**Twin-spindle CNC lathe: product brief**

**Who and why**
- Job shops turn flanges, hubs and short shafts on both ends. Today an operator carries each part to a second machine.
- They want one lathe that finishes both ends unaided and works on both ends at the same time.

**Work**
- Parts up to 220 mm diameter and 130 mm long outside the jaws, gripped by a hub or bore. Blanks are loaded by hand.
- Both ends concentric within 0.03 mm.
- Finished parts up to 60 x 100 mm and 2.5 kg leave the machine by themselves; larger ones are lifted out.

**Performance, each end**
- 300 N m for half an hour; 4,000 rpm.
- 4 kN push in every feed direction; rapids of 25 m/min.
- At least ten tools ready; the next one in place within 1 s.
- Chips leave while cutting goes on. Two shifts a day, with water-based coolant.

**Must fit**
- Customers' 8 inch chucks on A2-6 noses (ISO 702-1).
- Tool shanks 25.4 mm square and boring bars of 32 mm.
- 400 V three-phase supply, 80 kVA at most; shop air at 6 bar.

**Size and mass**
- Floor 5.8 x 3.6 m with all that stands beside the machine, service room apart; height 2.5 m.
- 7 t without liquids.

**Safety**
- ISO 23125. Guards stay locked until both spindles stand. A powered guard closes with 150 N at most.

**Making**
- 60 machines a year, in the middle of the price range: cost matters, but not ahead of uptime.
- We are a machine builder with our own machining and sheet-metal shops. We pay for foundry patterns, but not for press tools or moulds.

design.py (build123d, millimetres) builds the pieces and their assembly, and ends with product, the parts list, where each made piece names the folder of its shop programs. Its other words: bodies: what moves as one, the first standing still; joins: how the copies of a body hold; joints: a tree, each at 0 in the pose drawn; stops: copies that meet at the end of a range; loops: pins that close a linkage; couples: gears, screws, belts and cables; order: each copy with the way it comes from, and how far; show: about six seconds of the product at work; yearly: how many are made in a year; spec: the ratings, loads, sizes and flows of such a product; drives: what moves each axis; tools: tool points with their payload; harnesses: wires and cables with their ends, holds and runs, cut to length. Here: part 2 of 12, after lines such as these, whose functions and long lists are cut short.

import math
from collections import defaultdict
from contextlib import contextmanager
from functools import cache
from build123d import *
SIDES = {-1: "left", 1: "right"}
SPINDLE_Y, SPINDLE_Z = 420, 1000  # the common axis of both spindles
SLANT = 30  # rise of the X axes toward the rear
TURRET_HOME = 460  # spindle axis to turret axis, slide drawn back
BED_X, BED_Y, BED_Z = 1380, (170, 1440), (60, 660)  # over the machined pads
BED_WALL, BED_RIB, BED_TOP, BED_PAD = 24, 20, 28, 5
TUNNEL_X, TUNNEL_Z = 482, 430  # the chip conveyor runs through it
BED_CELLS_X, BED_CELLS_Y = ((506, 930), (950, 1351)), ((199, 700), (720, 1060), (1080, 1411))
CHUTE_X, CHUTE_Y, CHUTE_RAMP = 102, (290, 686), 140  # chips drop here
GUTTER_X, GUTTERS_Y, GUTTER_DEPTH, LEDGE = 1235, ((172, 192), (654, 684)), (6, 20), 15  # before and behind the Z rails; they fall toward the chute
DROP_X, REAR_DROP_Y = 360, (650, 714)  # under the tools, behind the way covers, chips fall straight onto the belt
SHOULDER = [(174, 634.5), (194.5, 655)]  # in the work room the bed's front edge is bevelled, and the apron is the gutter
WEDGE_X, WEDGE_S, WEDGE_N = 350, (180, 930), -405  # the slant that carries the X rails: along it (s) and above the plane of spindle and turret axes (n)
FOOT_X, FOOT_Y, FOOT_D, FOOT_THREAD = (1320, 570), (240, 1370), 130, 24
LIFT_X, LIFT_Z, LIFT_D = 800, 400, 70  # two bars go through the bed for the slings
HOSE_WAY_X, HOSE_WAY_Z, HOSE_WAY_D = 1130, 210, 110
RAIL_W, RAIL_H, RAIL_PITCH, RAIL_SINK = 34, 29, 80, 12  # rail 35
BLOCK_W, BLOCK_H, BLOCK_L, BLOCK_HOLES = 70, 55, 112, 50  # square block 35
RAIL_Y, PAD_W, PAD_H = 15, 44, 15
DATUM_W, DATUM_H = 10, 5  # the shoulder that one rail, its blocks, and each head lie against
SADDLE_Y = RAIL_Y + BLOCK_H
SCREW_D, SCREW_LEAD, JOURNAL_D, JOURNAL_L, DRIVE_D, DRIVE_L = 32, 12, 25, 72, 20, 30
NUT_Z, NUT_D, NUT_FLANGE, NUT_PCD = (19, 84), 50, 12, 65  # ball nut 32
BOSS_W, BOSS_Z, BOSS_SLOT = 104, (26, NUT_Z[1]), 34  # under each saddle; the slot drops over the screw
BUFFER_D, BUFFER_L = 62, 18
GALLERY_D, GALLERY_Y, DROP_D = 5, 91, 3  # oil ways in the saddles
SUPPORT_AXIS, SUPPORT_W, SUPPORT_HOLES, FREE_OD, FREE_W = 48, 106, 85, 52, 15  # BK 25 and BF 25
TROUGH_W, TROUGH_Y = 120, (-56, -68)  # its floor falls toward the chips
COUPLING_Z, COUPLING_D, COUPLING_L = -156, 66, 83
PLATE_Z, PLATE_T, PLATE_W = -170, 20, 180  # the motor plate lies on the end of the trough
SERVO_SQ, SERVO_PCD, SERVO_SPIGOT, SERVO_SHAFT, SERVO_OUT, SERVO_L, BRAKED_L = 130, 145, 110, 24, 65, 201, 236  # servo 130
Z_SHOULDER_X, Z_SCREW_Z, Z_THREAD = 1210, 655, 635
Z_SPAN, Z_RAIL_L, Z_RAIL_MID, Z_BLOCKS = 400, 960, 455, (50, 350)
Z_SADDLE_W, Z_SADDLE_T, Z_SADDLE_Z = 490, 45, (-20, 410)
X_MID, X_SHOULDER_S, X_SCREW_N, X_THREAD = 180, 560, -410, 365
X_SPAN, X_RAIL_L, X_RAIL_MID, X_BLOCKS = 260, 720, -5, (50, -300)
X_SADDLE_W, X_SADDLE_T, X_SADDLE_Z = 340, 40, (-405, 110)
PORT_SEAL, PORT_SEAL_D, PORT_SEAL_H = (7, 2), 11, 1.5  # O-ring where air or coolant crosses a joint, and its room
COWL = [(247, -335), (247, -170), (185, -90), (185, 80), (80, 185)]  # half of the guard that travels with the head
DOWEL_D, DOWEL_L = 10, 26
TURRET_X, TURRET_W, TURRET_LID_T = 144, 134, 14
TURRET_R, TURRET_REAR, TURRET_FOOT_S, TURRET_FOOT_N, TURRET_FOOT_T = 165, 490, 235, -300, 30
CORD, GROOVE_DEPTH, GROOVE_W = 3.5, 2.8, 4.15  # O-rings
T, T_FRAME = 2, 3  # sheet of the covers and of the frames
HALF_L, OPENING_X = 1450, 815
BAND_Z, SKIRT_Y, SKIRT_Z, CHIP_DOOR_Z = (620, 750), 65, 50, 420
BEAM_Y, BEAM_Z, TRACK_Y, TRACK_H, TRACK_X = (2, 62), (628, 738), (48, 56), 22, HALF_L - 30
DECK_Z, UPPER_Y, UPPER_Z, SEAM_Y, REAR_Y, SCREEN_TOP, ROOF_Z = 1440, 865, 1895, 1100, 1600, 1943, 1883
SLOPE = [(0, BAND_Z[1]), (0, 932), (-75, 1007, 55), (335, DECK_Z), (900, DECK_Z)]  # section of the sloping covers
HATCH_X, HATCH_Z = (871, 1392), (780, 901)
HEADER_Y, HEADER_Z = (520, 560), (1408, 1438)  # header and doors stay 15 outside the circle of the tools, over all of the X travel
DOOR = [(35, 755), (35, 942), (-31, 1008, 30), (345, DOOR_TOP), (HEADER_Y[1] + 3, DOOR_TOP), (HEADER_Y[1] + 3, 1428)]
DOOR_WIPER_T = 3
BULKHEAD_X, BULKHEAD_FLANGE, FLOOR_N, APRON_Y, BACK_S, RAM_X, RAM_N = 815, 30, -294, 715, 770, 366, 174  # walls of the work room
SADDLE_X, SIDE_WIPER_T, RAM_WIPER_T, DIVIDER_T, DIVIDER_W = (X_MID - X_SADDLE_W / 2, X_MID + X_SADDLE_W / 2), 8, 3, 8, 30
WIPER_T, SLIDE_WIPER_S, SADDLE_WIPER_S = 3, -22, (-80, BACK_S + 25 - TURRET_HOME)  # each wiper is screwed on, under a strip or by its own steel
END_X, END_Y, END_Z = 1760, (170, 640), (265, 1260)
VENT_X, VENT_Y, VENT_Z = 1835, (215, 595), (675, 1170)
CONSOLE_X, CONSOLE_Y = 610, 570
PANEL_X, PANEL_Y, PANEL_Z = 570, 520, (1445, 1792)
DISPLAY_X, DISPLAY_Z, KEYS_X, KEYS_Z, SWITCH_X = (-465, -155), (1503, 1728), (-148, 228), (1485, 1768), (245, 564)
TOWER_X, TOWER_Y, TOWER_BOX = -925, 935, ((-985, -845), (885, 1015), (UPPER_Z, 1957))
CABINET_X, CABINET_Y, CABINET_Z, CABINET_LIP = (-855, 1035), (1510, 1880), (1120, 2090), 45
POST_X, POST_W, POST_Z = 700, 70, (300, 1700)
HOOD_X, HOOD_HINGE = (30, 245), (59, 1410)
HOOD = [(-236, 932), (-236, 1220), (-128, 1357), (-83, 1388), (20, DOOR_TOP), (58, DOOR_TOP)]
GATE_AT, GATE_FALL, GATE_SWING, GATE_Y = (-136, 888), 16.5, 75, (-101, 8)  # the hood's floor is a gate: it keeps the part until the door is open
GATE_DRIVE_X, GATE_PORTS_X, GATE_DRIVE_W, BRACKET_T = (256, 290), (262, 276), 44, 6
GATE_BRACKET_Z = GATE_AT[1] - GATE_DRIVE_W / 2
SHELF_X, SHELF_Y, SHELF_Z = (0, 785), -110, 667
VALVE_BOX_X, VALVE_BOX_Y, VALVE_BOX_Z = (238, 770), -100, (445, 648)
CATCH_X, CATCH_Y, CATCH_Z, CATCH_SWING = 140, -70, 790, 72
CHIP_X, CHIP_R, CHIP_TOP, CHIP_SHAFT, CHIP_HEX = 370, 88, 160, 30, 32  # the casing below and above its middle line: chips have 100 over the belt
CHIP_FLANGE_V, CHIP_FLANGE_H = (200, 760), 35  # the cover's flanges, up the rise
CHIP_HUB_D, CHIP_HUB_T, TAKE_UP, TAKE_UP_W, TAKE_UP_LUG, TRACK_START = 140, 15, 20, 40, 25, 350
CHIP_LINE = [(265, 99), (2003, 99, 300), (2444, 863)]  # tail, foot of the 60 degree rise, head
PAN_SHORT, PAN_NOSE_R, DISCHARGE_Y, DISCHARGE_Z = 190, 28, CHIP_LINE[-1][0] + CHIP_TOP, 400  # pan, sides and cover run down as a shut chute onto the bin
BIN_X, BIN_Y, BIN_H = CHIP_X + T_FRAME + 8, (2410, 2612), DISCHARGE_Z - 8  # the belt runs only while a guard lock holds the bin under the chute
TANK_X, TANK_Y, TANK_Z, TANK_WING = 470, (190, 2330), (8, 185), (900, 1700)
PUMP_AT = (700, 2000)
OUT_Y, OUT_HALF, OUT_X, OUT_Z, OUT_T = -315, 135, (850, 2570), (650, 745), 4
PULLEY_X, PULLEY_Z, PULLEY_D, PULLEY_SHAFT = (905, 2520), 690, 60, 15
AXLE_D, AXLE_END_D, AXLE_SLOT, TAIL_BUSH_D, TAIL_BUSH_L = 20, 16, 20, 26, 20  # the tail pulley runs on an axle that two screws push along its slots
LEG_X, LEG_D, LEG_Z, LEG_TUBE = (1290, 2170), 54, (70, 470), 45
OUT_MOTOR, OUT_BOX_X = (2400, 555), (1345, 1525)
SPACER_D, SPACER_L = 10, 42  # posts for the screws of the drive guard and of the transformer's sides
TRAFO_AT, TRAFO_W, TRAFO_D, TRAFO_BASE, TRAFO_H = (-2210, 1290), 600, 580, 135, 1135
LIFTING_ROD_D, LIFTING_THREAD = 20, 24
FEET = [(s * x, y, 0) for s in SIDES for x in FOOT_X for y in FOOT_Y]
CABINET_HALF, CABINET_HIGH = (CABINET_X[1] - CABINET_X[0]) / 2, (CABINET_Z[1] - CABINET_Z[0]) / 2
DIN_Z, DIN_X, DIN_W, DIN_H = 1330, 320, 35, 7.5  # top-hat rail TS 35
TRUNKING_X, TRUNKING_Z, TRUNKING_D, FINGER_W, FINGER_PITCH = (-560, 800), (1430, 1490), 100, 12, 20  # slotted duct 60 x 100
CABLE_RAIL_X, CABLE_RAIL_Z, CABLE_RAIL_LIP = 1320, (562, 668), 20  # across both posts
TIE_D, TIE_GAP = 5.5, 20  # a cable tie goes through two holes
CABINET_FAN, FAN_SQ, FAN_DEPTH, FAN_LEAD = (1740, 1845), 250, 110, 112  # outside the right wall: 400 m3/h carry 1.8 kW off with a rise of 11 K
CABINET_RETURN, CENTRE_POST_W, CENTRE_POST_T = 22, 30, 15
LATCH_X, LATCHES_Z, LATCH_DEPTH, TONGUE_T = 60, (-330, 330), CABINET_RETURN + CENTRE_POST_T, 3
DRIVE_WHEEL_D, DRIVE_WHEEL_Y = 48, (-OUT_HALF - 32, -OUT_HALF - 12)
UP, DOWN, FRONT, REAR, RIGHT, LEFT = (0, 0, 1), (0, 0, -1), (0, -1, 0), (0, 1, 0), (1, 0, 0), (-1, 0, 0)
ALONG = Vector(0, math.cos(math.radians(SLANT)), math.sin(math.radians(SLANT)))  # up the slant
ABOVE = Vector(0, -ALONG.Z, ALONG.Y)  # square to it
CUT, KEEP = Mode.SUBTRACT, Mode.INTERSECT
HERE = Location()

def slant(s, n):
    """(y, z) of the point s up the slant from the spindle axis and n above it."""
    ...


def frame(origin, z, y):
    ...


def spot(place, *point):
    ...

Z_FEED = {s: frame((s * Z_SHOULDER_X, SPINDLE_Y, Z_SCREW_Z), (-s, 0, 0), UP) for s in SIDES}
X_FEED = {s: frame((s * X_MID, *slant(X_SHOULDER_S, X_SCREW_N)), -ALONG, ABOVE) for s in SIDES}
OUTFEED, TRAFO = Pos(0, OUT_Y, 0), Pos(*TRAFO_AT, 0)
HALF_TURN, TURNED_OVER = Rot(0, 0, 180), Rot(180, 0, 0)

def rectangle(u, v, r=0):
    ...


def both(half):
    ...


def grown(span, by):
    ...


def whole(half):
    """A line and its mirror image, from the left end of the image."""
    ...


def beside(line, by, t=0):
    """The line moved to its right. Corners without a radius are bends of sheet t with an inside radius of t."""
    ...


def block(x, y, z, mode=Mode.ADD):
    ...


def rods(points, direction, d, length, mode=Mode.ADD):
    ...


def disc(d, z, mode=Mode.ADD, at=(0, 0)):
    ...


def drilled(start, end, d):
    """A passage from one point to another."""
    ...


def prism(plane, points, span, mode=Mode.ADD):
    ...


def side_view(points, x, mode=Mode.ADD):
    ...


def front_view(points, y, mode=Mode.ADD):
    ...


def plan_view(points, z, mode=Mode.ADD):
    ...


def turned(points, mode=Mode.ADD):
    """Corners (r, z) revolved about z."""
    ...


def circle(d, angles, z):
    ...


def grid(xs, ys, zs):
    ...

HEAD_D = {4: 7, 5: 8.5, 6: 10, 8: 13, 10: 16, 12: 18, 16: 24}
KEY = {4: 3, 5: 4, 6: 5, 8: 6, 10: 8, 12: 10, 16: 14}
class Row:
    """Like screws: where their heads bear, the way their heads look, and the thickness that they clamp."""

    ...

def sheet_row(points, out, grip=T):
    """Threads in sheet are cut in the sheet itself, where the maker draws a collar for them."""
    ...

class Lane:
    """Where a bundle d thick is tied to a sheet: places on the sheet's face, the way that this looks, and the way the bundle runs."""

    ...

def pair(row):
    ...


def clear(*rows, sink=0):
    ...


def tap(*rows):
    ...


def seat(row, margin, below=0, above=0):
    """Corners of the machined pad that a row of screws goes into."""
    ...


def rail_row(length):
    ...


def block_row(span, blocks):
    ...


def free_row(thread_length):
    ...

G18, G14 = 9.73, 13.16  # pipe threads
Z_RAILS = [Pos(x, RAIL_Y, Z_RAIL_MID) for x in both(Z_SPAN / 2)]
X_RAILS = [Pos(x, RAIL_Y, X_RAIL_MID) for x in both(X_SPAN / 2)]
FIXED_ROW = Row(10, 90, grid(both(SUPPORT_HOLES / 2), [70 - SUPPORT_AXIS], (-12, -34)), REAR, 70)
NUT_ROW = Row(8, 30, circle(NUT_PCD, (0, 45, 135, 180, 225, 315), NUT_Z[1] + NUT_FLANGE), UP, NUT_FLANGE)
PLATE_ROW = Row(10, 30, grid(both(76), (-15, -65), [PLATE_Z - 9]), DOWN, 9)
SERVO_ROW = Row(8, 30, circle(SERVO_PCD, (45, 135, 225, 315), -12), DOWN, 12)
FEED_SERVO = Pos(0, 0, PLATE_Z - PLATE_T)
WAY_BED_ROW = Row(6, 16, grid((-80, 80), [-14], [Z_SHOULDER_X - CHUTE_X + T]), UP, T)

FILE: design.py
# enclosure
FRAME_ROW = Row(10, 30, [(HALF_L, y, z) for y, z in ((520, 160), (1150, 160), (760, 400), (1250, 400))], RIGHT, T_FRAME)
BRACKET_X = (-1200, -620, 620, 860)
BRACKET_ROW = Row(10, 30, [(x + u, BED_Y[0] - 6, 570) for x in BRACKET_X for u in both(22)], FRONT, 6)
BAND_ROW = sheet_row(grid((48, 647, 1398), [0], (640, 715)), FRONT)
SKIRT_ROW = sheet_row([(1425, SKIRT_Y, 577), (1427, SKIRT_Y, 203), (1390, SKIRT_Y, 203)], FRONT)
SKIRT_BED_ROW = sheet_row(grid([TUNNEL_X - T], [190], (130, 370)), LEFT)
FLOOR_ROW = sheet_row(grid((-760, -400, 400, 760), [APRON_Y - 15], [BED_Z[1] + T]), UP)
BULKHEAD_ROW = sheet_row([(BULKHEAD_X + 18, *slant(s, FLOOR_N + T)) for s in (260, 680)], ABOVE)
BACK_ROW = sheet_row([(BULKHEAD_X + 18, *slant(BACK_S, n)) for n in (-220, 10)], ALONG)
SLIDE_WIPERS, SADDLE_WIPERS = [[frame((x, *slant(TURRET_HOME, FLOOR_N)), ABOVE, ALONG) for x in xs] for xs in (both(X_MID), (0, *both(2 * X_MID)))]
SLIDE_WIPER_ROW = sheet_row(grid((-140, 0, 140), [-12], [WIPER_T + T]), UP, WIPER_T + T)
SADDLE_WIPER_ROW = sheet_row(grid([0], grown(SADDLE_WIPER_S, -10), [0]), UP)
COWL_WIPER_ROW = sheet_row([(s * x, y, WIPER_T + T) for s in SIDES for x, y in ((COWL[0][0] + 14, -200), (COWL[2][0] + 14, 60), (COWL[4][0] - 5, COWL[4][1] + 14))], UP, WIPER_T + T)
RAM_WIPER_ROW = sheet_row([(s * x, n, RAM_WIPER_T + T_FRAME) for s in SIDES for x, n in ((RAM_X + 13, -240), (RAM_X + 13, 10), (TURRET_X, RAM_N + 11))], UP, RAM_WIPER_T + T_FRAME)
DIVIDER_ROW = Row(4, 10, grid([0], (-250, -40), [RAM_WIPER_T + T_FRAME]), UP, RAM_WIPER_T + T_FRAME)
RIM = [*SLOPE[:3], (*SLOPE[3], 26), (HEADER_Y[0] - 30, DECK_Z)]
RIM_MIDDLE = [Vector(OPENING_X, y, z) for y, z, _ in beside(RIM, 17)]
DOOR_WIPER_ROW = sheet_row([RIM_MIDDLE[k] + (RIM_MIDDLE[k + 1] - RIM_MIDDLE[k]) * share for k, share in ((0, 0.4), (2, 0.15), (2, 0.65), (3, 0.5))], LEFT, T + DOOR_WIPER_T)
DECK_ROW = sheet_row(grid([BULKHEAD_X + 18], (940, 1020), [HEADER_Z[1]]), UP)
LAMP_X, LAMP_Y = 590, 800
LAMP_ROW = sheet_row(grid(both(175), [0], [-8]), DOWN, 8)
SLOPE_TOP_ROW = sheet_row(grid((883, 1380), [sum(HEADER_Y) / 2], [DECK_Z]), UP)
SLOPE_FOOT_ROW = sheet_row(grid([HALF_L - 22], (200, 700, 1040), [BAND_Z[1] - T_FRAME]), DOWN, T_FRAME)
SCREEN_ROW = sheet_row(grid([HALF_L - 22], (1180, 1520), [BAND_Z[1] - T_FRAME]), DOWN, T_FRAME)
SCREENS = {-1: Pos(0, SEAM_Y + REAR_Y, 0) * HALF_TURN, 1: HERE}
HATCH_ROW = sheet_row([(sum(HATCH_X) / 2, 0, HATCH_Z[1] - 9)], FRONT)
UPPER_ROW = sheet_row(grid((880, 1383), [UPPER_Y + 22], [DECK_Z + T]), UP)
CONSOLE_ROW = sheet_row(grid((-500, 0, 500), [CONSOLE_Y - 22], [HEADER_Z[1] + T]), UP)
CONSOLE_ROOF_ROW = sheet_row(grid((-550, 0, 550), [CONSOLE_Y + 16], [ROOF_Z + T]), UP)
ROOF_FRONT_ROW = sheet_row(grid((-550, 0, 550), [SEAM_Y - 12], [ROOF_Z + T]), UP)
ROOF_REAR_ROW = sheet_row(grid((-780, 90, 960), [CABINET_Y[0] - T], [ROOF_Z - 22]), FRONT)
REAR_PANEL_ROW = sheet_row(grid([HALF_L - 13], [REAR_Y], (120, 960, 1820)), REAR)
LOWER_PANEL_ROW = sheet_row(grid(grown(CABINET_X, 28), [REAR_Y + T], (500, 1060)), REAR)
END_ROW = sheet_row(grid([HALF_L + T], both((END_Y[1] - END_Y[0]) / 2 + 14), (298, 703, 1188)), RIGHT)
VENT_ROW = Row(5, 80, grid([VENT_X], both((VENT_Y[1] - VENT_Y[0]) / 2 - 14), grown(VENT_Z, -14)), RIGHT, VENT_X - END_X)
FAN_Z, FAN_D, FAN_FLATS, FAN_L, FAN_BORE, FAN_HOLES = 1000, 172, 150, 55, 144, 162  # fan 172 x 150
FAN_ROW = sheet_row(grid([END_X - T], both(FAN_HOLES / 2), [FAN_Z]), LEFT)
GUARD_WIRE, GUARD_PITCH = 2, 7.5  # its finger guard has gaps of 5.5, and also backs the mat
GAUGE_ROW = Row(8, 30, grid((1070, 1290), [BED_Y[0] - 15], (330, 430)), FRONT, 15)
DUCT_X, DUCT_Y, DUCT_Z = (1340, 1420), -15, (170, 618)
DUCT_ROW = sheet_row(grid([sum(DUCT_X) / 2 - 20], [SKIRT_Y - T], (280, 560)), FRONT)
# control panel and roof
CASE_ROW = sheet_row(grid(both(PANEL_X - 14), [CONSOLE_Y + T], (1490, 1750)), REAR)
DISPLAY_ROW = sheet_row(grid(grown(DISPLAY_X, -10), [PANEL_Y + T], grown(DISPLAY_Z, -10)), REAR)
KEYS_ROW = Row(4, 10, grid(grown(KEYS_X, -9), [PANEL_Y - 4], grown(KEYS_Z, -9)), FRONT, 4)
SWITCH_ROW = Row(4, 10, grid(grown(SWITCH_X, -9), [PANEL_Y - T], grown(KEYS_Z, -9)), FRONT, T)
GRIP_X, GRIP_Z = (-390, -130), 1462
GRIP_ROW = sheet_row(grid(GRIP_X, [PANEL_Y + T], [GRIP_Z]), REAR)
SELECTORS = [("Selector", [(315, 1734), (366, 1734)]), ("Small selector", [(x, 1734) for x in (412, 456, 504)]), ("Selector", [(311, 1576)]), ("Key switch", [(504, 1687)]), ("Small selector", [(504, 1643)])]
KNOBS = [at for _, places in SELECTORS for at in places]
WHITE_BUTTONS = [(441, 1680), (474, 1680), (396, 1623), (468, 1623), (368, 1599), (428, 1599), (396, 1575), (468, 1575)]
RED_BUTTONS, BLACK_BUTTONS = [(408, 1680), (314, 1513), (404, 1513)], [(356, 1513), (442, 1513)]
POWER_BUTTONS = [(-488, 1690), (-488, 1655)]
TOWER_ROW = Row(5, 80, [(x, y, TOWER_BOX[2][1]) for x, y in zip(grown(TOWER_BOX[0], -14), grown(TOWER_BOX[1], -14))], UP, TOWER_BOX[2][1] - UPPER_Z)
MIST_AT, MIST_D, MIST_WALL, MIST_H = (-735, 975), 170, 12, 38
MIST_ROW = sheet_row([(MIST_AT[0] + u, MIST_AT[1] + v, UPPER_Z + MIST_H + T) for u, v, _ in circle(MIST_D - MIST_WALL, range(90, 360, 120), 0)], UP)
STAND_X, STAND_Y, STAND_Z = 1010, (1110, 1310), 2115
STAND_ROW = sheet_row(grid([STAND_X + 24], grown(STAND_Y, -40), [ROOF_Z + T_FRAME]), UP, T_FRAME)
PIPE_D, PIPE_Y, PIPE_Z, PIPE_X = 42, 605, 1858, 1490
POST_WALL, POST_TIE_Z = 5, 1000
POST_ROW = Row(12, 25, grid([POST_X], [BED_Y[1] + POST_WALL], (350, 610)), REAR, POST_WALL)
UPRIGHT_W, UPRIGHT_T, UPRIGHT_SINK, UPRIGHTS_X = 50, 25, 10, (-POST_X, 0, POST_X)  # bars that are welded into the cabinet carry the backplate, and are screwed to the posts
BACKPLATE_Y, BACKPLATE_Z = CABINET_Y[0] + T + UPRIGHT_T, (1240, 2005)
CABINET_ROW = Row(8, 30, grid([POST_X], [CABINET_Y[0] + T + UPRIGHT_T - UPRIGHT_SINK], (1280, 1480, 1680)), REAR, T + UPRIGHT_T - UPRIGHT_SINK)
CENTRE_POST_ROW = sheet_row(grid(both(8), [CABINET_Y[1] - CABINET_RETURN - CENTRE_POST_T / 2], [CABINET_HIGH]), UP)
TIP_ROOM_D = 8  # for the tips of the main breaker's screws
BACKPLATE_ROW = Row(8, 20, grid(UPRIGHTS_X, [BACKPLATE_Y + T_FRAME], BACKPLATE_Z), REAR, T_FRAME)
UPRIGHT_ROW = BACKPLATE_ROW.only([p for p in BACKPLATE_ROW.points if p.X == 0])
DIN_ROW = sheet_row(grid(both(DIN_X - 40), [BACKPLATE_Y + T_FRAME + 1], [DIN_Z]), REAR, 1)
EARTH_BAR_X, EARTH_BAR_T, EARTH_POLES, EARTH_POLE_H = (-650, -450), 5, (-600, -565, -530, -495), 18  # each earth wire has a terminal of its own
EARTH_ROW = Row(10, 30, grid(grown(EARTH_BAR_X, -15), [BACKPLATE_Y + T_FRAME + EARTH_BAR_T], [DIN_Z]), REAR, EARTH_BAR_T + T_FRAME)
CABINET_FAN_ROW = sheet_row(grid([CABINET_X[1] - T], *[grown([u] * 2, FAN_LEAD) for u in CABINET_FAN]), LEFT)
PACK_AT, LUBE_AT = (1100, 1270, BED_Z[1]), (-1150, 1330, BED_Z[1])
PACK_ROW = Row(10, 30, grid(both(225), both(120), [6]), UP, 6)
LUBE_ROW = Row(6, 16, grid(both(100), [0], [4]), UP, 4)
# parts catcher
SHELF_ROW = sheet_row(grid((110, 400, 740), [-T_FRAME], [700]), FRONT, T_FRAME)
TRAVERSE_ROW = Row(5, 20, grid((40, 765), (CATCH_Y - 14, CATCH_Y + 14), [SHELF_Z + 14]), UP, 14)
SWING_ROW = Row(6, 16, [(HOOD_X[1] - 3, CATCH_Y + u, CATCH_Z + v) for u in both(20) for v in both(20)], RIGHT, 6)
SWING_D, SWING_FLAT = 17, 6.5
CATCHER_ARM_ROW = Row(6, 6, [(0, -SWING_D / 2 - 6, 0)], FRONT, -7.5, "Set screw")
GATE_ROW = Row(6, 16, grid(grown(GATE_DRIVE_X, -9), [GATE_AT[0] + 4], [GATE_BRACKET_Z - BRACKET_T]), DOWN, BRACKET_T)
VALVE_BOX_ROW = sheet_row(grid(grown(VALVE_BOX_X, -60), [SKIRT_Y - T], (480, 590)), FRONT)
VALVE_LID_ROW = sheet_row(grid([VALVE_BOX_X[1] + T], [VALVE_BOX_Y + 12], (480, 600)), RIGHT)
DOOR_GRIP_X, DOOR_GRIP_Z, HOOD_GRIP_X, HOOD_GRIP_Z = -125, (785, 915), 48, (967, 1097)
DOOR_GRIP_ROWS = [sheet_row([(DOOR_GRIP_X, DOOR[0][0] + grip, z)], REAR, grip) for z, grip in zip(DOOR_GRIP_Z, (T, T + T_FRAME))]
HOOD_GRIP_ROW = sheet_row(grid([HOOD_GRIP_X], [HOOD[0][0] + T], HOOD_GRIP_Z), REAR)
# conveyors and transformer
CHIP_MOTOR_ROW = Row(8, 20, circle(116, (30, 150, 210, 330), 8), UP, 8)
TAKE_UP_ROW = Row(10, 90, grid(both(CHIP_X + T_FRAME + TAKE_UP_LUG / 2), [CHIP_LINE[0][0] + TAKE_UP_W / 2 + 90], [CHIP_LINE[0][1]]), REAR, 40)  # outside the casing
RISE = (Vector(*CHIP_LINE[2]) - Vector(*CHIP_LINE[1][:2])).normalized()
CHIP_RISE = Plane((0, *CHIP_LINE[1][:2]), x_dir=RIGHT, z_dir=(0, RISE.X, RISE.Y))  # y toward the pan
CHIP_COVER_ROW = Row(6, 16, grid([CHIP_X + T_FRAME], [20 - CHIP_TOP], grown(CHIP_FLANGE_V, -30)), RIGHT, T_FRAME).at(CHIP_RISE.location)
DISCHARGE_FLANGE_Z = (DISCHARGE_Z, DISCHARGE_Z + 120)
DISCHARGE_ROW = CHIP_COVER_ROW.only([(CHIP_X + T_FRAME, DISCHARGE_Y - 20, sum(DISCHARGE_FLANGE_Z) / 2)])
BIN_LOCK = frame((CHIP_X + T_FRAME, sum(BIN_Y) / 2, DISCHARGE_Z + 12), LEFT, UP)
LEVEL_GAUGE_AT, SIGHT_THREAD = (780, TANK_Y[1], 140), 20
CHIP_HEAD = Pos(CHIP_X + T_FRAME + CHIP_HUB_T, *CHIP_LINE[-1]) * Rot(0, 90, 0)
PUMP_ROW = Row(6, 16, circle(160, (45, 135, 225, 315), 10), UP, 10)
PUMP = Pos(*PUMP_AT, TANK_Z[1] + T_FRAME)
SADDLES_X = (*LEG_X, sum(OUT_BOX_X) / 2)
SLIDER_ROW = Row(6, 16, grid((1000, 1620, 1820, 2020, 2250), [-OUT_HALF], [705]), FRONT, OUT_T)
YOKE_ROW = Row(6, 16, grid(SADDLES_X, [-OUT_HALF], [668]), FRONT, OUT_T)
OUT_MOTOR_ROW = Row(6, 16, [(OUT_MOTOR[0] + u, -OUT_HALF - OUT_T, OUT_MOTOR[1] + v) for u in both(37) for v in both(37)], FRONT, OUT_T)
MOTOR_PLATE_ROW = Row(6, 16, grid((2355, 2445), [-OUT_HALF - OUT_T], [668]), FRONT, OUT_T)
TONGUE_ROW = sheet_row([(0, 0, -LATCH_DEPTH - TONGUE_T - 0.05)], DOWN, 0.25)
GUARD_ROW = sheet_row([(2352, -OUT_HALF - 48, 625), (2470, -OUT_HALF - 48, 540)], FRONT)
SPACER_ROW = sheet_row([(0, 0, -T)], DOWN)
OUT_LID_ROW = Row(4, 10, grid(grown(OUT_BOX_X, -10), [-OUT_HALF - T], (490, 560, 625)), FRONT, T)
WHEEL_FLAT = PULLEY_SHAFT / 2 - 1
WHEEL_ROW = Row(8, 12, [(WHEEL_FLAT + 12, 0, 10)], RIGHT, WHEEL_FLAT + 12 - DRIVE_WHEEL_D / 2, "Set screw")
TENSION_ROW = Row(6, 2 * AXLE_SLOT, grid([-AXLE_SLOT], both(OUT_HALF - OUT_T / 2), [0]), LEFT, AXLE_SLOT - AXLE_D / 2, "Set screw")
TAIL = Pos(PULLEY_X[0], 0, PULLEY_Z)
LEG_LOCK_ROW = Row(10, 30, [(0, -LEG_TUBE / 2 - 30, LEG_Z[1] - 45)], FRONT, 5)
TRAFO_SCREWS_Z, LIFTING_ROD_Y, TRAFO_HOLES = (192, 489, 782, 1070), 255, [(x, -TRAFO_D / 2, 26) for x in (141, 183)]
EYE_BOLTS = [(x, y) for x in both(TRAFO_W / 2 - T - SPACER_L - LIFTING_ROD_D / 2) for y in both(LIFTING_ROD_Y)]  # screwed through the lid into rods that are welded to the base
TRAFO_PANEL_ROW = sheet_row(grid(both(TRAFO_W / 2 - 17), [-TRAFO_D / 2], TRAFO_SCREWS_Z), FRONT)
TRAFO_SIDE_ROW = sheet_row(grid([TRAFO_W / 2], both(LIFTING_ROD_Y), TRAFO_SCREWS_Z), RIGHT)
TRAFO_LID_ROW = sheet_row(grid([TRAFO_W / 2 - 18], (-220, 0, 220), [TRAFO_H]), UP)
CORE_ROW = Row(8, 20, grid(both(170), both(150), [TRAFO_BASE + 8]), UP, 8)
# where cables and hoses pass a wall: the place on its outside, and the way out
GLANDS = {"Mains": (63, 53), "Head": (50, 40), "Hose": (32, 27)}  # thread, and the conduit that it grips
TRAFO_GLAND = (TRAFO_W / 2, -200, 290)
MAINS_GLANDS = [(spot(TRAFO, *TRAFO_GLAND), RIGHT), ((-700, 1556, CABINET_Z[0]), DOWN), (spot(TRAFO * HALF_TURN, *TRAFO_GLAND), LEFT)]
CONSOLE_GLAND = ((CABINET_X[1] - 36, CABINET_Y[0], 1820), FRONT)
HOSE_GLAND = ((VALVE_BOX_X[1], -50, 560), RIGHT)
COWL_GLANDS = {"cables": (COWL[2][0], 38, -732), "hoses": (COWL[2][0], -52, -732)}
CABINET_GLANDS = {s: ((x, 1556, 1440), (s, 0, 0)) for s, x in zip(SIDES, CABINET_X)}
STATOR_LEAD, LEAD_HOLE_D, SETTER_LEAD = circle(200, [60], 0)[0][:2], 25, (168, -60)  # holes in the rear cover and the cowl's front
ENTRY_X, ENTRY_Y, ENTRY_PITCH, ENTRY_BORES = 450, 1565, 36, (15.6, 11, 7, 15.6)
FIELD_BORES = (15.6, 14, 13, 15.6)  # of the grommets in the middle
ENTRY_ROW = Row(5, 20, grid(grown([ENTRY_X] * 2, 2.3 * ENTRY_PITCH), [ENTRY_Y], [CABINET_Z[0] - 17]), DOWN, 17)
ENTRY_ROWS = [*pair(ENTRY_ROW), ENTRY_ROW.at(Pos(-ENTRY_X, 0, 0))]
OIL_VALVES_AT, BED_CLIP_AT = (570, 1330, BED_Z[1]), (1060, 1060, BED_Z[1] + 26)
OIL_VALVES_ROW = Row(6, 16, grid(both(70), [0], [6]), UP, 6)
BED_CLIP_ROW = Row(6, 16, [(32, 0, 5)], UP, 5)
COOLANT_VALVES_AT, AIR_UNIT_AT = (0, BED_Y[1], 540), (-1000, BED_Y[1], 500)  # on the back of the bed
BED_EARTH_ROW = Row(8, 20, [(150, BED_Y[1] + 1, 480)], REAR, 1)  # on the ring terminal of the earth wire
BACK_UNIT_ROW = Row(6, 16, grid(both(70), [4], [0]), REAR, 4)
AIR_HOLE, AIR_VALVE_X = (VALVE_BOX_X[1], 20, 596), (640, 690)
AIR_VALVE_ROW = sheet_row(grid(grown(AIR_VALVE_X, -10), [20], [VALVE_BOX_Z[0]]), DOWN)
CLIP_AT, CLIP_SCREWS_X = (480, -92, 744), (282, 415)
CLIP_ROW = sheet_row(grid(CLIP_SCREWS_X, [CATCH_Y - 48 - T_FRAME], [CLIP_AT[2] - 9]), FRONT, T_FRAME)
VALVES_X = (480, 620)
VALVES_ROW = sheet_row(grid(grown(VALVES_X, -20), [-40], [VALVE_BOX_Z[0]]), DOWN)
SOCKETS = [((DUCT_X[1], 20, 205), RIGHT), ((1450, -390, 476), DOWN), ((OUT_BOX_X[1], -380, 536), RIGHT), ((760, 1780, CABINET_Z[0]), DOWN), ((860, 1780, CABINET_Z[0]), DOWN), ((0, 1780, CABINET_Z[0]), DOWN)]
DISTRIBUTOR_X, DISTRIBUTOR_Z = 890, (170, 290)
DISTRIBUTOR_ROW = Row(5, 20, grid([DISTRIBUTOR_X], [BED_Y[0] - 10], (200, 275)), FRONT, 10)

# where cables and hoses are tied
CABLE_RAIL_ROW = Row(8, 20, grid(both(POST_X), [CABINET_Y[0] + T], [CABLE_RAIL_Z[1] + 30]), REAR, T)
TRUNKING_ROW = sheet_row(grid((-500, -40, 740), [BACKPLATE_Y + T_FRAME + T], [sum(TRUNKING_Z) / 2]), REAR)
RAIL_TIES_X = (330, 620, 950, 1270)
LANE_Z = {name: CABLE_RAIL_Z[1] - k * TIE_GAP for k, name in enumerate(("trunk", "servo", "fan", "front", "air"))}
RAIL_LANES = {name: Lane(d, grid(xs, [CABINET_Y[0] + T], [LANE_Z[name]]), REAR, RIGHT) for name, d, xs in (
    ("trunk", 22, (RAIL_TIES_X[0], 0, -RAIL_TIES_X[0])), ("servo", 18, RAIL_TIES_X[1:]), ("fan", 6, RAIL_TIES_X[1:]), ("front", 15, RAIL_TIES_X[:3]), ("air", 6, (-RAIL_TIES_X[1], -RAIL_TIES_X[0], 0, *RAIL_TIES_X[:3])))}
SIDE_LANES = {name: Lane(RAIL_LANES[name].d, [(HALF_L - T_FRAME, y, LANE_Z[name] - drop) for y, drop in ((1340, 0), (1120, 0), (790, 190))], LEFT, FRONT) for name in ("servo", "fan")}
POST_LANE = Lane(10, [(POST_X, CABINET_Y[0] - POST_W, 830)], FRONT, RIGHT)
BRACKET_LANE = Lane(4.5, grid(BRACKET_X[2:0:-1], [SKIRT_Y + 12], [BEAM_Z[0] - 6]), DOWN, LEFT)
COWL_LANES = {"setter": Lane(6, [(COWL[2][0] - T, v, z) for v, z in ((-55, -400), (40, -640))], LEFT, DOWN), "air": Lane(4, [(0, COWL[4][1] - T, -470)], FRONT, DOWN)}
PLATE_LANES = {name: Lane(d, grid(xs, [BACKPLATE_Y + T_FRAME], zs), REAR, along) for name, d, xs, zs, along in (
    ("feed", 11, [-631], (1750, 1610), DOWN), ("duct", 11, [TRUNKING_X[0] - 32], [1472], RIGHT), ("console", 16, [860], [1620], UP), ("fan", 6, [920], (1540, 1630), UP), ("chip", 6.4, (440, 660), [1280], RIGHT), ("pump", 6.4, (440, 660), [1300], RIGHT),
    ("earth", 4.5, (440, 660, 860), [1320], RIGHT))}
RIM_LANES = {name: Lane(d, grid((160, -100, -360), [CONSOLE_Y + T], [z]), REAR, LEFT) for name, d, z in zip(("lower", "upper"), (12, 11), grown(PANEL_Z, -21))}

WALL_LANES = {name: Lane(d, [(CONSOLE_X - T, SEAM_Y - 40, 1835)], LEFT, FRONT).side(s) for name, d, s in (("trunk", 27.5, 1), ("tower", 4.5, -1))}


# ================================================================ standard parts
@cache
def make_screw(kind, d, length):
    with BuildPart() as screw:
        turned([(0, -length), (d / 2 - 0.6, -length), (d / 2, 0.6 - length), (d / 2, 0), (0, 0)])
        top, key = {"Screw": (d, KEY[d]), "Button screw": (0.55 * d, 0.6 * d), "Set screw": (0, d / 2)}[kind]
        if kind == "Screw":
            turned([(0, 0), (HEAD_D[d] / 2, 0), (HEAD_D[d] / 2, 0.9 * d), (0.45 * HEAD_D[d], d), (0, d)])
        if kind == "Button screw":
            turned([(0, 0), (0.95 * d, 0), (0.95 * d, 0.08 * d), (0.8 * d, 0.28 * d), (0.4 * d, top), (0, top)])
        plan_view([p[:2] for p in circle(key / math.cos(math.pi / 6), range(0, 360, 60), 0)], (top, top - (0.55 * top or d / 2)), CUT)
    return screw.part


def nut(d, flats, height):
    with BuildPart() as hexagon:
        plan_view([p[:2] for p in circle(flats / math.cos(math.pi / 6), range(0, 360, 60), 0)], (0, height))
        disc(d, (0, height), CUT)
    return hexagon.part


def ring(bore, outside, width):
    with BuildPart() as plain:
        turned(rectangle((bore / 2, outside / 2), (0, width)))
    return plain.part


def race(bore, outside, width, outer):
    """One ring of a rolling bearing, from z = 0; the rolling elements go with the inner ring."""
    part, track = (bore + outside) / 4, (0.3 * bore + 0.7 * outside) / 2
    gap = 0.05 if outer else 0
    edge = outside / 2 if outer else bore / 2
    with BuildPart() as bearing:
        turned([(edge, 0), (part + gap, 0), (part + gap, 0.2 * width - gap), (track + gap, 0.2 * width - gap), (track + gap, 0.8 * width + gap), (part + gap, 0.8 * width + gap), (part + gap, width), (edge, width)])
    return bearing.part


def angular_outer(bore, outside, width, ball, _):
    """Angular contact bearing; its back, with the high shoulder, on z = 0."""
    mean = (bore + outside) / 4
    with BuildPart() as outer:
        with BuildSketch(Plane.XZ):
            Polygon((mean + 0.2 * ball, 0), (outside / 2, 0), (outside / 2, width), (mean + 0.47 * ball, width), (mean + 0.47 * ball, width / 2), (mean + 0.2 * ball, width / 2), align=None)
            with Locations((mean, width / 2)):
                Circle(0.52 * ball, mode=CUT)
        revolve(axis=Axis.Z)
        chamfer(outer.edges().filter_by(GeomType.CIRCLE).group_by(SortBy.RADIUS)[-1], 1.5)
    return outer.part


def angular_inner(bore, outside, width, ball, balls):
    mean = (bore + outside) / 4
    with BuildPart() as inner:
        with BuildSketch(Plane.XZ):
            Polygon((bore / 2, 0), (mean - 0.3 * ball, 0), (mean - 0.3 * ball, width), (bore / 2, width), align=None)
            with Locations((mean, width / 2)):  # the cage
                Rectangle(0.24 * ball, 0.86 * width)
        revolve(axis=Axis.Z)
        chamfer(inner.edges().filter_by(GeomType.CIRCLE).group_by(SortBy.RADIUS)[0], 1.5)
        with Locations((0, 0, width / 2)):
            with PolarLocations(mean, balls):
                Sphere(ball / 2)
    return inner.part


def o_ring(bore, cord=CORD):
    with BuildPart() as seal:
        Torus((bore + cord) / 2, cord / 2)
    return seal.part


def make_port_seal():
    return o_ring(*PORT_SEAL)


def circlip(bore, groove, t):
    """DIN 472, as it sits in its groove."""
    with BuildPart() as clip:
        disc(groove, (0, t))
        disc(0.9 * bore, (0, t), CUT, (0.015 * bore, 0))
        rods(circle(0.93 * bore, both(11), 0), UP, 0.09 * bore, t)
        rods(circle(0.93 * bore, both(11), 0), UP, 0.035 * bore, t, CUT)
        block((0, groove), both(0.028 * bore), (0, t), CUT)
    return clip.part


def lock_nut(d, outside, width, collar=0):
    with BuildPart() as slotted:
        turned(rectangle((d / 2, outside / 2), (0, width)))
        with PolarLocations(outside / 2, 4):
            Box(0.06 * outside, 0.1 * outside, 2 * (width - collar), mode=CUT)
    return slotted.part


def flanged_bush(bore, outside, flange, length):
    with BuildPart() as bush:
        turned([(bore / 2 + 0.03, -length), (outside / 2 + 0.01, -length), (outside / 2 + 0.01, 0), (flange / 2, 0), (flange / 2, 3), (bore / 2 + 0.03, 3)])
    return bush.part


def servo(length):
    """Flange on z = 0, shaft toward +z, plugs toward +y."""
    with BuildPart() as case:
        plan_view(rectangle(both(SERVO_SQ / 2), both(SERVO_SQ / 2), 10), (27 - length, 0))
        rods(SERVO_ROW.points, DOWN, 20, length, CUT)
        block(both(45), both(45), (-length, 27 - length))
        disc(SERVO_SPIGOT - 0.04, (0, 6))
        for z in (-0.5 * length, 42 - length):
            block(both(19), (SERVO_SQ / 2, SERVO_SQ / 2 + 18), (z - 9, z + 9))
        clear(SERVO_ROW)
        disc(SERVO_SHAFT + 0.1, (-150, 6), CUT)
    return case.part


def servo_shaft(keyed):
    r = SERVO_SHAFT / 2 - 0.01 * keyed
    with BuildPart() as shaft:
        turned([(0, -145), (r, -145), (r, SERVO_OUT - 1), (r - 1, SERVO_OUT), (0, SERVO_OUT)])
        if keyed:
            block((8, SERVO_SHAFT / 2 + 3), both(3.98), (SERVO_OUT - 38, SERVO_OUT - 3))
    return shaft.part


def make_nut_m10():
    return nut(10, 16, 8.4)


def make_nut_m24():
    return nut(24, 36, 21.5)


def make_dowel():
    r = DOWEL_D / 2 + 0.01
    with BuildPart() as pin:
        turned([(0, 0), (r - 0.3, 0), (r, 0.5), (r, DOWEL_L - 1.5), (r - 0.4, DOWEL_L), (0, DOWEL_L)])
    return pin.part


# ================================================================ bed
WAYS = [(feed[s], rails, length, screw) for s in SIDES for feed, rails, length, screw in ((Z_FEED, Z_RAILS, Z_RAIL_L, Z_THREAD), (X_FEED, X_RAILS, X_RAIL_L, X_THREAD))]
BED_SEATS = [*[(BRACKET_ROW.only(BRACKET_ROW.points[k:k + 2]), 22) for k in range(0, 8, 2)], (GAUGE_ROW, 20), (BED_EARTH_ROW, 20), (FLOOR_ROW, 14), (PACK_ROW.at(Pos(*PACK_AT)), 20), (LUBE_ROW.at(Pos(*LUBE_AT)), 50),
             *[(BACK_UNIT_ROW.at(Pos(*at)), 30) for at in (COOLANT_VALVES_AT, AIR_UNIT_AT)], *[(row, 32) for row in pair(POST_ROW) + pair(DISTRIBUTOR_ROW)],
             *[(row, 40) for row in pair(OIL_VALVES_ROW.at(Pos(*OIL_VALVES_AT))) + pair(BED_CLIP_ROW.at(Pos(*BED_CLIP_AT[:2], BED_Z[1])))]]  # each row of screws, and the margin of its pad
PLATE_SEAT = rectangle(both(PLATE_W / 2), (-88, 0))


def support_seats(screw):
    return (-48, 2), grown([screw + FREE_W / 2] * 2, 18)


def way_rows(feed, rails, length, screw):
    return [row.at(feed) for row in (*[rail_row(length).at(rail) for rail in rails], FIXED_ROW, free_row(screw), PLATE_ROW)]


def bed_casting(stock=0):
    """With this much stock on the faces that are machined."""
    half, walls, deck = BED_X - BED_PAD, grown(BED_Y, -BED_PAD), BED_Z[1] - BED_PAD
    top, floor, under = deck - BED_TOP, BED_Z[0] + BED_WALL, Z_SCREW_Z + TROUGH_Y[1] - BED_WALL
    a, b = grown([SPINDLE_Y] * 2, TROUGH_W / 2 + BED_WALL)
    toe, heel = slant(WEDGE_S[0], WEDGE_N - BED_PAD), slant(WEDGE_S[1], WEDGE_N - BED_PAD)
    motor_s, motor_n, trough_n = X_SHOULDER_S - PLATE_Z - BED_PAD, X_SCREW_N - 150, X_SCREW_N + TROUGH_Y[0]
    front, middle, rear = BED_CELLS_Y
    (shallow, deep), gutter, over_brackets = GUTTER_DEPTH, GUTTERS_Y[0], BEAM_Z[0] + 4
    sunk = deck - deep - BED_RIB
    with BuildPart() as bed:
        side_view(rectangle(walls, (BED_Z[0], deck), 8), both(half))
        front_view(rectangle(both(TUNNEL_X), (-40, TUNNEL_Z), 30), BED_Y, CUT)
        side_view([(toe[0], top), toe, heel, (walls[1], heel[1]), (walls[1], top)], both(WEDGE_X))
        # rooms between the ribs, each open below
        for s in SIDES:
            for x, bottom, mouth in ((BED_CELLS_X[0], floor, 200), (BED_CELLS_X[1], floor, 200), ((CHUTE_X + BED_RIB, BED_CELLS_X[0][0] - BED_RIB), TUNNEL_Z + BED_WALL, 160)):
                span = (s * x[0], s * x[1])
                side_view([(front[0], bottom, 15), (front[1], bottom, 15), (front[1], sunk, 15), (GUTTERS_Y[1][0], sunk, 15), (GUTTERS_Y[1][0] - BED_RIB, top, 15), (b, top, 15), (b, under, 15),
                           (a, under, 15), (a, top, 15), (front[0] + deep, top, 15), (front[0], top - deep, 15)], span, CUT)
                for y in (middle, rear):
                    side_view(rectangle(y, (bottom, top), 15), span, CUT)
                rods([(sum(span) / 2, sum(y) / 2, bottom) for y in BED_CELLS_Y], DOWN, mouth, BED_WALL, CUT)
            rods([(s * BED_CELLS_X[0][1], sum(y) / 2, 330) for y in BED_CELLS_Y], (s, 0, 0), 160, BED_RIB, CUT)
            rods([(s * LIFT_X, BED_Y[0], LIFT_Z)], REAR, LIFT_D, BED_Y[1], CUT)
        rods([(HOSE_WAY_X, BED_Y[0], HOSE_WAY_Z)], REAR, HOSE_WAY_D, BED_Y[1], CUT)
        plan_view(rectangle(both(CHUTE_X), CHUTE_Y, 15), (TUNNEL_Z, BED_Z[1]), CUT)
        plan_view(rectangle(both(CHUTE_X), (middle[0], rear[1]), 15), (TUNNEL_Z, top), CUT)
        # gutters lead the coolant that runs off the way covers to the middle; outside the work room the front one lies on a ledge
        for s in SIDES:
            block((s * (BULKHEAD_X + T + 1), s * (GUTTER_X + LEDGE)), (gutter[0] - LEDGE, front[0]), (over_brackets, deck))
            block((s * CHUTE_X, s * (DROP_X + BED_RIB)), grown(REAR_DROP_Y, BED_RIB), (TUNNEL_Z, top))
        side_view([*SHOULDER, (SHOULDER[0][0], deck)], both(BULKHEAD_X + T + 1), CUT)
        for s in SIDES:
            front_view([(s * x, deck - fall) for x, fall in ((GUTTER_X, 0), (GUTTER_X, shallow), (BULKHEAD_X + T + 1, 2 * shallow), (BULKHEAD_X + T + 1, 0))], gutter, CUT)
        front_view(whole([(GUTTER_X, deck), (GUTTER_X, deck - shallow), (CHUTE_X, deck - deep)]), GUTTERS_Y[1], CUT)
        side_view([(gutter[0], deck), (gutter[0], deck - deep), (gutter[0] + CHUTE_RAMP, deck - deep - CHUTE_RAMP), (gutter[0] + CHUTE_RAMP, deck)], both(CHUTE_X), CUT)  # and falls into it at 45 degrees
        # the slant is hollow under its troughs, between them and beside them
        room = [slant(175, trough_n - BED_WALL), slant(motor_s - BED_WALL, trough_n - BED_WALL), slant(motor_s - BED_WALL, motor_n - BED_WALL), slant(805, motor_n - BED_WALL)]
        side_view([(room[0][0], deck), *room, (room[-1][0], deck)], both(WEDGE_X - BED_WALL), CUT)
        roof_n, beside_motor = WEDGE_N - BED_TOP - 7, PLATE_W / 2 + BED_WALL
        (start, height), back = slant(215, roof_n), room[-1][0]
        eaves = [(start, deck), (start, height, 10)]
        for x in (both(X_MID - beside_motor), *[(s * (X_MID + beside_motor), s * (WEDGE_X - BED_WALL)) for s in SIDES]):
            side_view([*eaves, (back, height + (back - start) * math.tan(math.radians(SLANT)), 10), (back, deck)], x, CUT)
        ridge = slant(motor_s - 2 * BED_WALL, roof_n)
        for s in SIDES:
            side_view([*eaves, (*ridge, 10), (ridge[0], deck)], (s * (X_MID + TROUGH_W / 2 + BED_WALL), s * (WEDGE_X - BED_WALL)), CUT)
        front_view(rectangle(both(250), (700, 850), 40), (back - 10, BED_Y[1]), CUT)
        # pockets for the levelling screws
        for x, y, _ in FEET:
            edge = walls[y > SPINDLE_Y]
            span = sorted((edge, y + math.copysign(55, y - edge)))
            block((max(x - 75, -half), min(x + 75, half)), (max(span[0] - 20, walls[0]), min(span[1] + 20, walls[1])), (BED_Z[0], 250))
            block((x - 55 - 10 * (x < -1000), x + 55 + 10 * (x > 1000)), span, (100, 230), CUT)
        # pads for what is screwed on, bosses for the side frames
        for row, margin in BED_SEATS:
            block(*zip(*seat(row, margin, BED_PAD + 4, stock)))
        for s in SIDES:
            rods([(s * half, p.Y, p.Z) for p in FRAME_ROW.points], (s, 0, 0), 50, HALF_L - T_FRAME - half + stock)
            prism(Plane(X_FEED[s]), rectangle(both(PLATE_W / 2 + 2), (motor_n - X_SCREW_N, RAIL_Y)), (PLATE_Z - 300, PLATE_Z + BED_PAD), CUT)
        # ways: pads for the rails, one with a datum shoulder; a trough for the screw, with seats for its supports and its motor plate
        for feed, rails, length, screw in WAYS:
            for rail in rails:
                prism(Plane(feed * rail), rectangle(both(PAD_W / 2), (-PAD_H, stock)), both(length / 2))
            prism(Plane(feed * rails[1]), rectangle((RAIL_W / 2 - stock, RAIL_W / 2 + DATUM_W), (-PAD_H, DATUM_H + stock)), both(length / 2))
            prism(Plane(feed), PLATE_SEAT, (PLATE_Z - stock, PLATE_Z + BED_PAD))
            end, fall = (Z_SHOULDER_X - CHUTE_X + 1, TROUGH_Y[1]) if rails is Z_RAILS else (screw + 80, TROUGH_Y[0])
            prism(Plane(feed * Plane.YZ.location), [(RAIL_Y, PLATE_Z - 10), (TROUGH_Y[0], PLATE_Z - 10), (fall, end), (RAIL_Y, end)], both(TROUGH_W / 2), CUT)
            for z in support_seats(screw):
                for x in ((-TROUGH_W / 2, -12), (12, TROUGH_W / 2)):  # oil and coolant drain between them
                    prism(Plane(feed), rectangle(x, (TROUGH_Y[1] - 2, stock - SUPPORT_AXIS)), z)
        for s in SIDES:
            plan_view(rectangle((s * (CHUTE_X + BED_RIB), s * DROP_X), REAR_DROP_Y, 15), (TUNNEL_Z, BED_Z[1] + stock), CUT)
    return bed.part


def make_bed():
    with BuildPart() as bed:
        add(bed_casting())
        rods(FEET, UP, FOOT_THREAD, 101, CUT)
        tap(*[row for row, _ in BED_SEATS], *pair(FRAME_ROW), *pair(SKIRT_BED_ROW), *[WAY_BED_ROW.at(Z_FEED[s]) for s in SIDES], *[row for ways in WAYS for row in way_rows(*ways)])
    return bed.part


def make_levelling_foot():
    with BuildPart() as foot:
        turned([(0, 0), (FOOT_D / 2, 0), (FOOT_D / 2, 14), (30, 28), (FOOT_THREAD / 2, 28), (FOOT_THREAD / 2, 135), (0, 135)])
        block(both(7), both(7), (135, 150))
    return foot.part


# ================================================================ feed axes
def rail_section(play):
    w, waist = RAIL_W / 2 + play, 0.65 * RAIL_W / 2 + play
    return whole([(w, -play), (w, 12), (waist, 16), (waist, 19), (w, 23), (w, RAIL_H + play)])


def rail(length):
    with BuildPart() as bar:
        plan_view(rail_section(0), both(length / 2))
        clear(rail_row(length), sink=RAIL_SINK)
    return bar.part


def make_z_rail():
    return rail(Z_RAIL_L)


def make_x_rail():
    return rail(X_RAIL_L)


BLOCK_TOP_ROW = block_row(0, [0]).at(Pos(0, -RAIL_Y, 0))


def make_rail_block():
    with BuildPart() as carriage:
        block(both(BLOCK_W / 2), (7.5, BLOCK_H), both(40))
        block(both(BLOCK_W / 2 - 1), (7.5, BLOCK_H - 3), both(BLOCK_L / 2))  # end caps with the wipers
        plan_view(rail_section(0.05), both(BLOCK_L / 2), CUT)
        rods(BLOCK_TOP_ROW.points[:4], FRONT, 8, 43, CUT)
        rods([(0, BLOCK_H, 0)], FRONT, DROP_D, BLOCK_H - RAIL_H, CUT)  # oil port, sealed on the saddle
    return carriage.part


def ball_screw(length):
    with BuildPart() as screw:
        disc(SCREW_D, (0, length))
        disc(JOURNAL_D, (-JOURNAL_L, length + FREE_W + 5))
        disc(DRIVE_D, (-JOURNAL_L - DRIVE_L, 0))
    return screw.part


def make_z_ball_screw():
    return ball_screw(Z_THREAD)


def make_x_ball_screw():
    return ball_screw(X_THREAD)


def make_ball_nut():
    flange = (NUT_Z[1], NUT_Z[1] + NUT_FLANGE)
    with BuildPart() as ball_nut:
        disc(80, flange)
        block(both(40), both(31), flange, KEEP)
        disc(NUT_D - 0.04, NUT_Z)
        disc(SCREW_D + 0.4, (NUT_Z[0], flange[1]), CUT)
        rods([(0, 0, sum(BOSS_Z) / 2)], REAR, DROP_D, NUT_D, CUT)  # oil port
        clear(NUT_ROW)
    return ball_nut.part


def make_screw_buffer():
    with BuildPart() as buffer:
        turned([(20, 0), (BUFFER_D / 2, 0), (BUFFER_D / 2, BUFFER_L, 3), (20, BUFFER_L)])
    return buffer.part


def make_oil_junction():
    """Meters the way oil: straight on through its stud to the nut, and to each side for the blocks."""
    with BuildPart() as junction:
        disc(G18, (-8, 0))
        block(both(16), both(9), (0, 24))
        disc(DROP_D, (-8, 24), CUT)
        rods([(-16, 0, 14)], RIGHT, DROP_D, 32, CUT)
    return junction.part


def support(z, bore, row):
    with BuildPart() as housing:
        plan_view(whole([(SUPPORT_W / 2, -SUPPORT_AXIS), (SUPPORT_W / 2, 70 - SUPPORT_AXIS), (32, 70 - SUPPORT_AXIS), (32, 80 - SUPPORT_AXIS)]), z)
        disc(bore, z, CUT)
        clear(row)
    return housing.part


def make_fixed_support():
    with BuildPart() as housing:
        add(support((-44, -2), 38.1, FIXED_ROW))
        block(both(31), both(31), (-56, -44))
        disc(38.1, (-56, -44), CUT)
        disc(45.1, (-38.05, -7.95), CUT)
    return housing.part


def make_fixed_support_bearings():
    with BuildPart() as inner:
        turned(rectangle((JOURNAL_D / 2, 19), (-58, 0)))
        turned(rectangle((JOURNAL_D / 2, 22.5), (-38, -8)))  # the angular contact pair
        with Locations((0, 0, -70)):
            add(lock_nut(JOURNAL_D, 38, 12))
    return inner.part


def make_free_support():
    return support(both(15), FREE_OD + 0.06, free_row(-FREE_W / 2))


def make_free_support_bearing():
    with BuildPart() as bearing:
        Cylinder(FREE_OD / 2, FREE_W)
        chamfer(bearing.edges(), 0.4)
        with Locations(*grid([0], [0], both(FREE_W / 2))):  # the shields
            Torus((FREE_OD + JOURNAL_D) / 4, 0.08 * (FREE_OD - JOURNAL_D), mode=CUT)
        disc(JOURNAL_D, both(FREE_W), CUT)
    return bearing.part


def make_coupling():
    hub = 31
    with BuildPart() as coupling:
        disc(COUPLING_D, (0, hub))
        disc(COUPLING_D, (COUPLING_L - hub, COUPLING_L))
        disc(COUPLING_D - 14, (hub, COUPLING_L - hub))
        for k in range(4):
            disc(COUPLING_D - 2, (hub + 2 + 4.7 * k, hub + 5 + 4.7 * k))
        disc(COUPLING_D - 16, (hub, COUPLING_L - hub), CUT)
        disc(SERVO_SHAFT - 0.02, (0, hub), CUT)
        disc(DRIVE_D - 0.02, (COUPLING_L - hub, COUPLING_L), CUT)
    return coupling.part


def make_motor_plate():
    z = (PLATE_Z - PLATE_T, PLATE_Z)
    with BuildPart() as plate:
        plan_view(rectangle(both(PLATE_W / 2), (-85, SERVO_SQ / 2), 6), z)
        disc(SERVO_SPIGOT, (z[0], z[0] + 7), CUT)
        disc(COUPLING_D + 14, z, CUT)
        clear(PLATE_ROW, sink=PLATE_T)
        rods(SERVO_ROW.at(FEED_SERVO).points, UP, SERVO_ROW.d, 2 * PLATE_T, CUT)
    return plate.part


def make_z_servo():
    return servo(SERVO_L)


def make_x_servo():
    return servo(BRAKED_L)


def make_servo_shaft():
    return servo_shaft(False)


def nut_boss(stock, up_to):
    plan_view(whole([(28, -42, 8), (BOSS_W / 2, -18, 8), (BOSS_W / 2, up_to)]), (BOSS_Z[0], BOSS_Z[1] + stock))


def block_seats(span, blocks, half, stock):
    """Pads for the guide blocks; those of the master rail have a shoulder."""
    for z in blocks:
        for x in both(span / 2):
            block(grown([x] * 2, BLOCK_W / 2), (SADDLE_Y - stock, SADDLE_Y + 8), grown([z] * 2, 42))
        block((span / 2 + BLOCK_W / 2 - stock, half + stock), (SADDLE_Y - DATUM_H - stock, SADDLE_Y + 8), grown([z] * 2, 42))


def oil_ways(span, blocks, end):
    """Three galleries from the rear face, each with where it drops to a block or the nut: (mouth, drops)."""
    return [((x, GALLERY_Y, end), [(x, SADDLE_Y, z) for z in blocks]) for x in both(span / 2)] + [((0, GALLERY_Y, end), [(0, 0, sum(BOSS_Z) / 2)])]


def saddle_holes(span, blocks, end):
    disc(NUT_D, BOSS_Z, CUT)
    block(both(BOSS_SLOT / 2), (-50, 0), BOSS_Z, CUT)
    tap(NUT_ROW)
    clear(block_row(span, blocks), sink=30)
    for mouth, drops in oil_ways(span, blocks, end):
        rods([mouth], UP, GALLERY_D, max(z for _, _, z in drops) + 4 - end, CUT)
        rods([mouth], UP, G18, 10, CUT)
        for x, y, z in drops:
            drilled((x, y, z), (x, GALLERY_Y, z), DROP_D)


Z_SADDLE_TOP, X_SADDLE_TOP = SADDLE_Y + Z_SADDLE_T, SADDLE_Y + X_SADDLE_T
TURRET_STOP_Z = X_SHOULDER_S - TURRET_HOME - TURRET_REAR
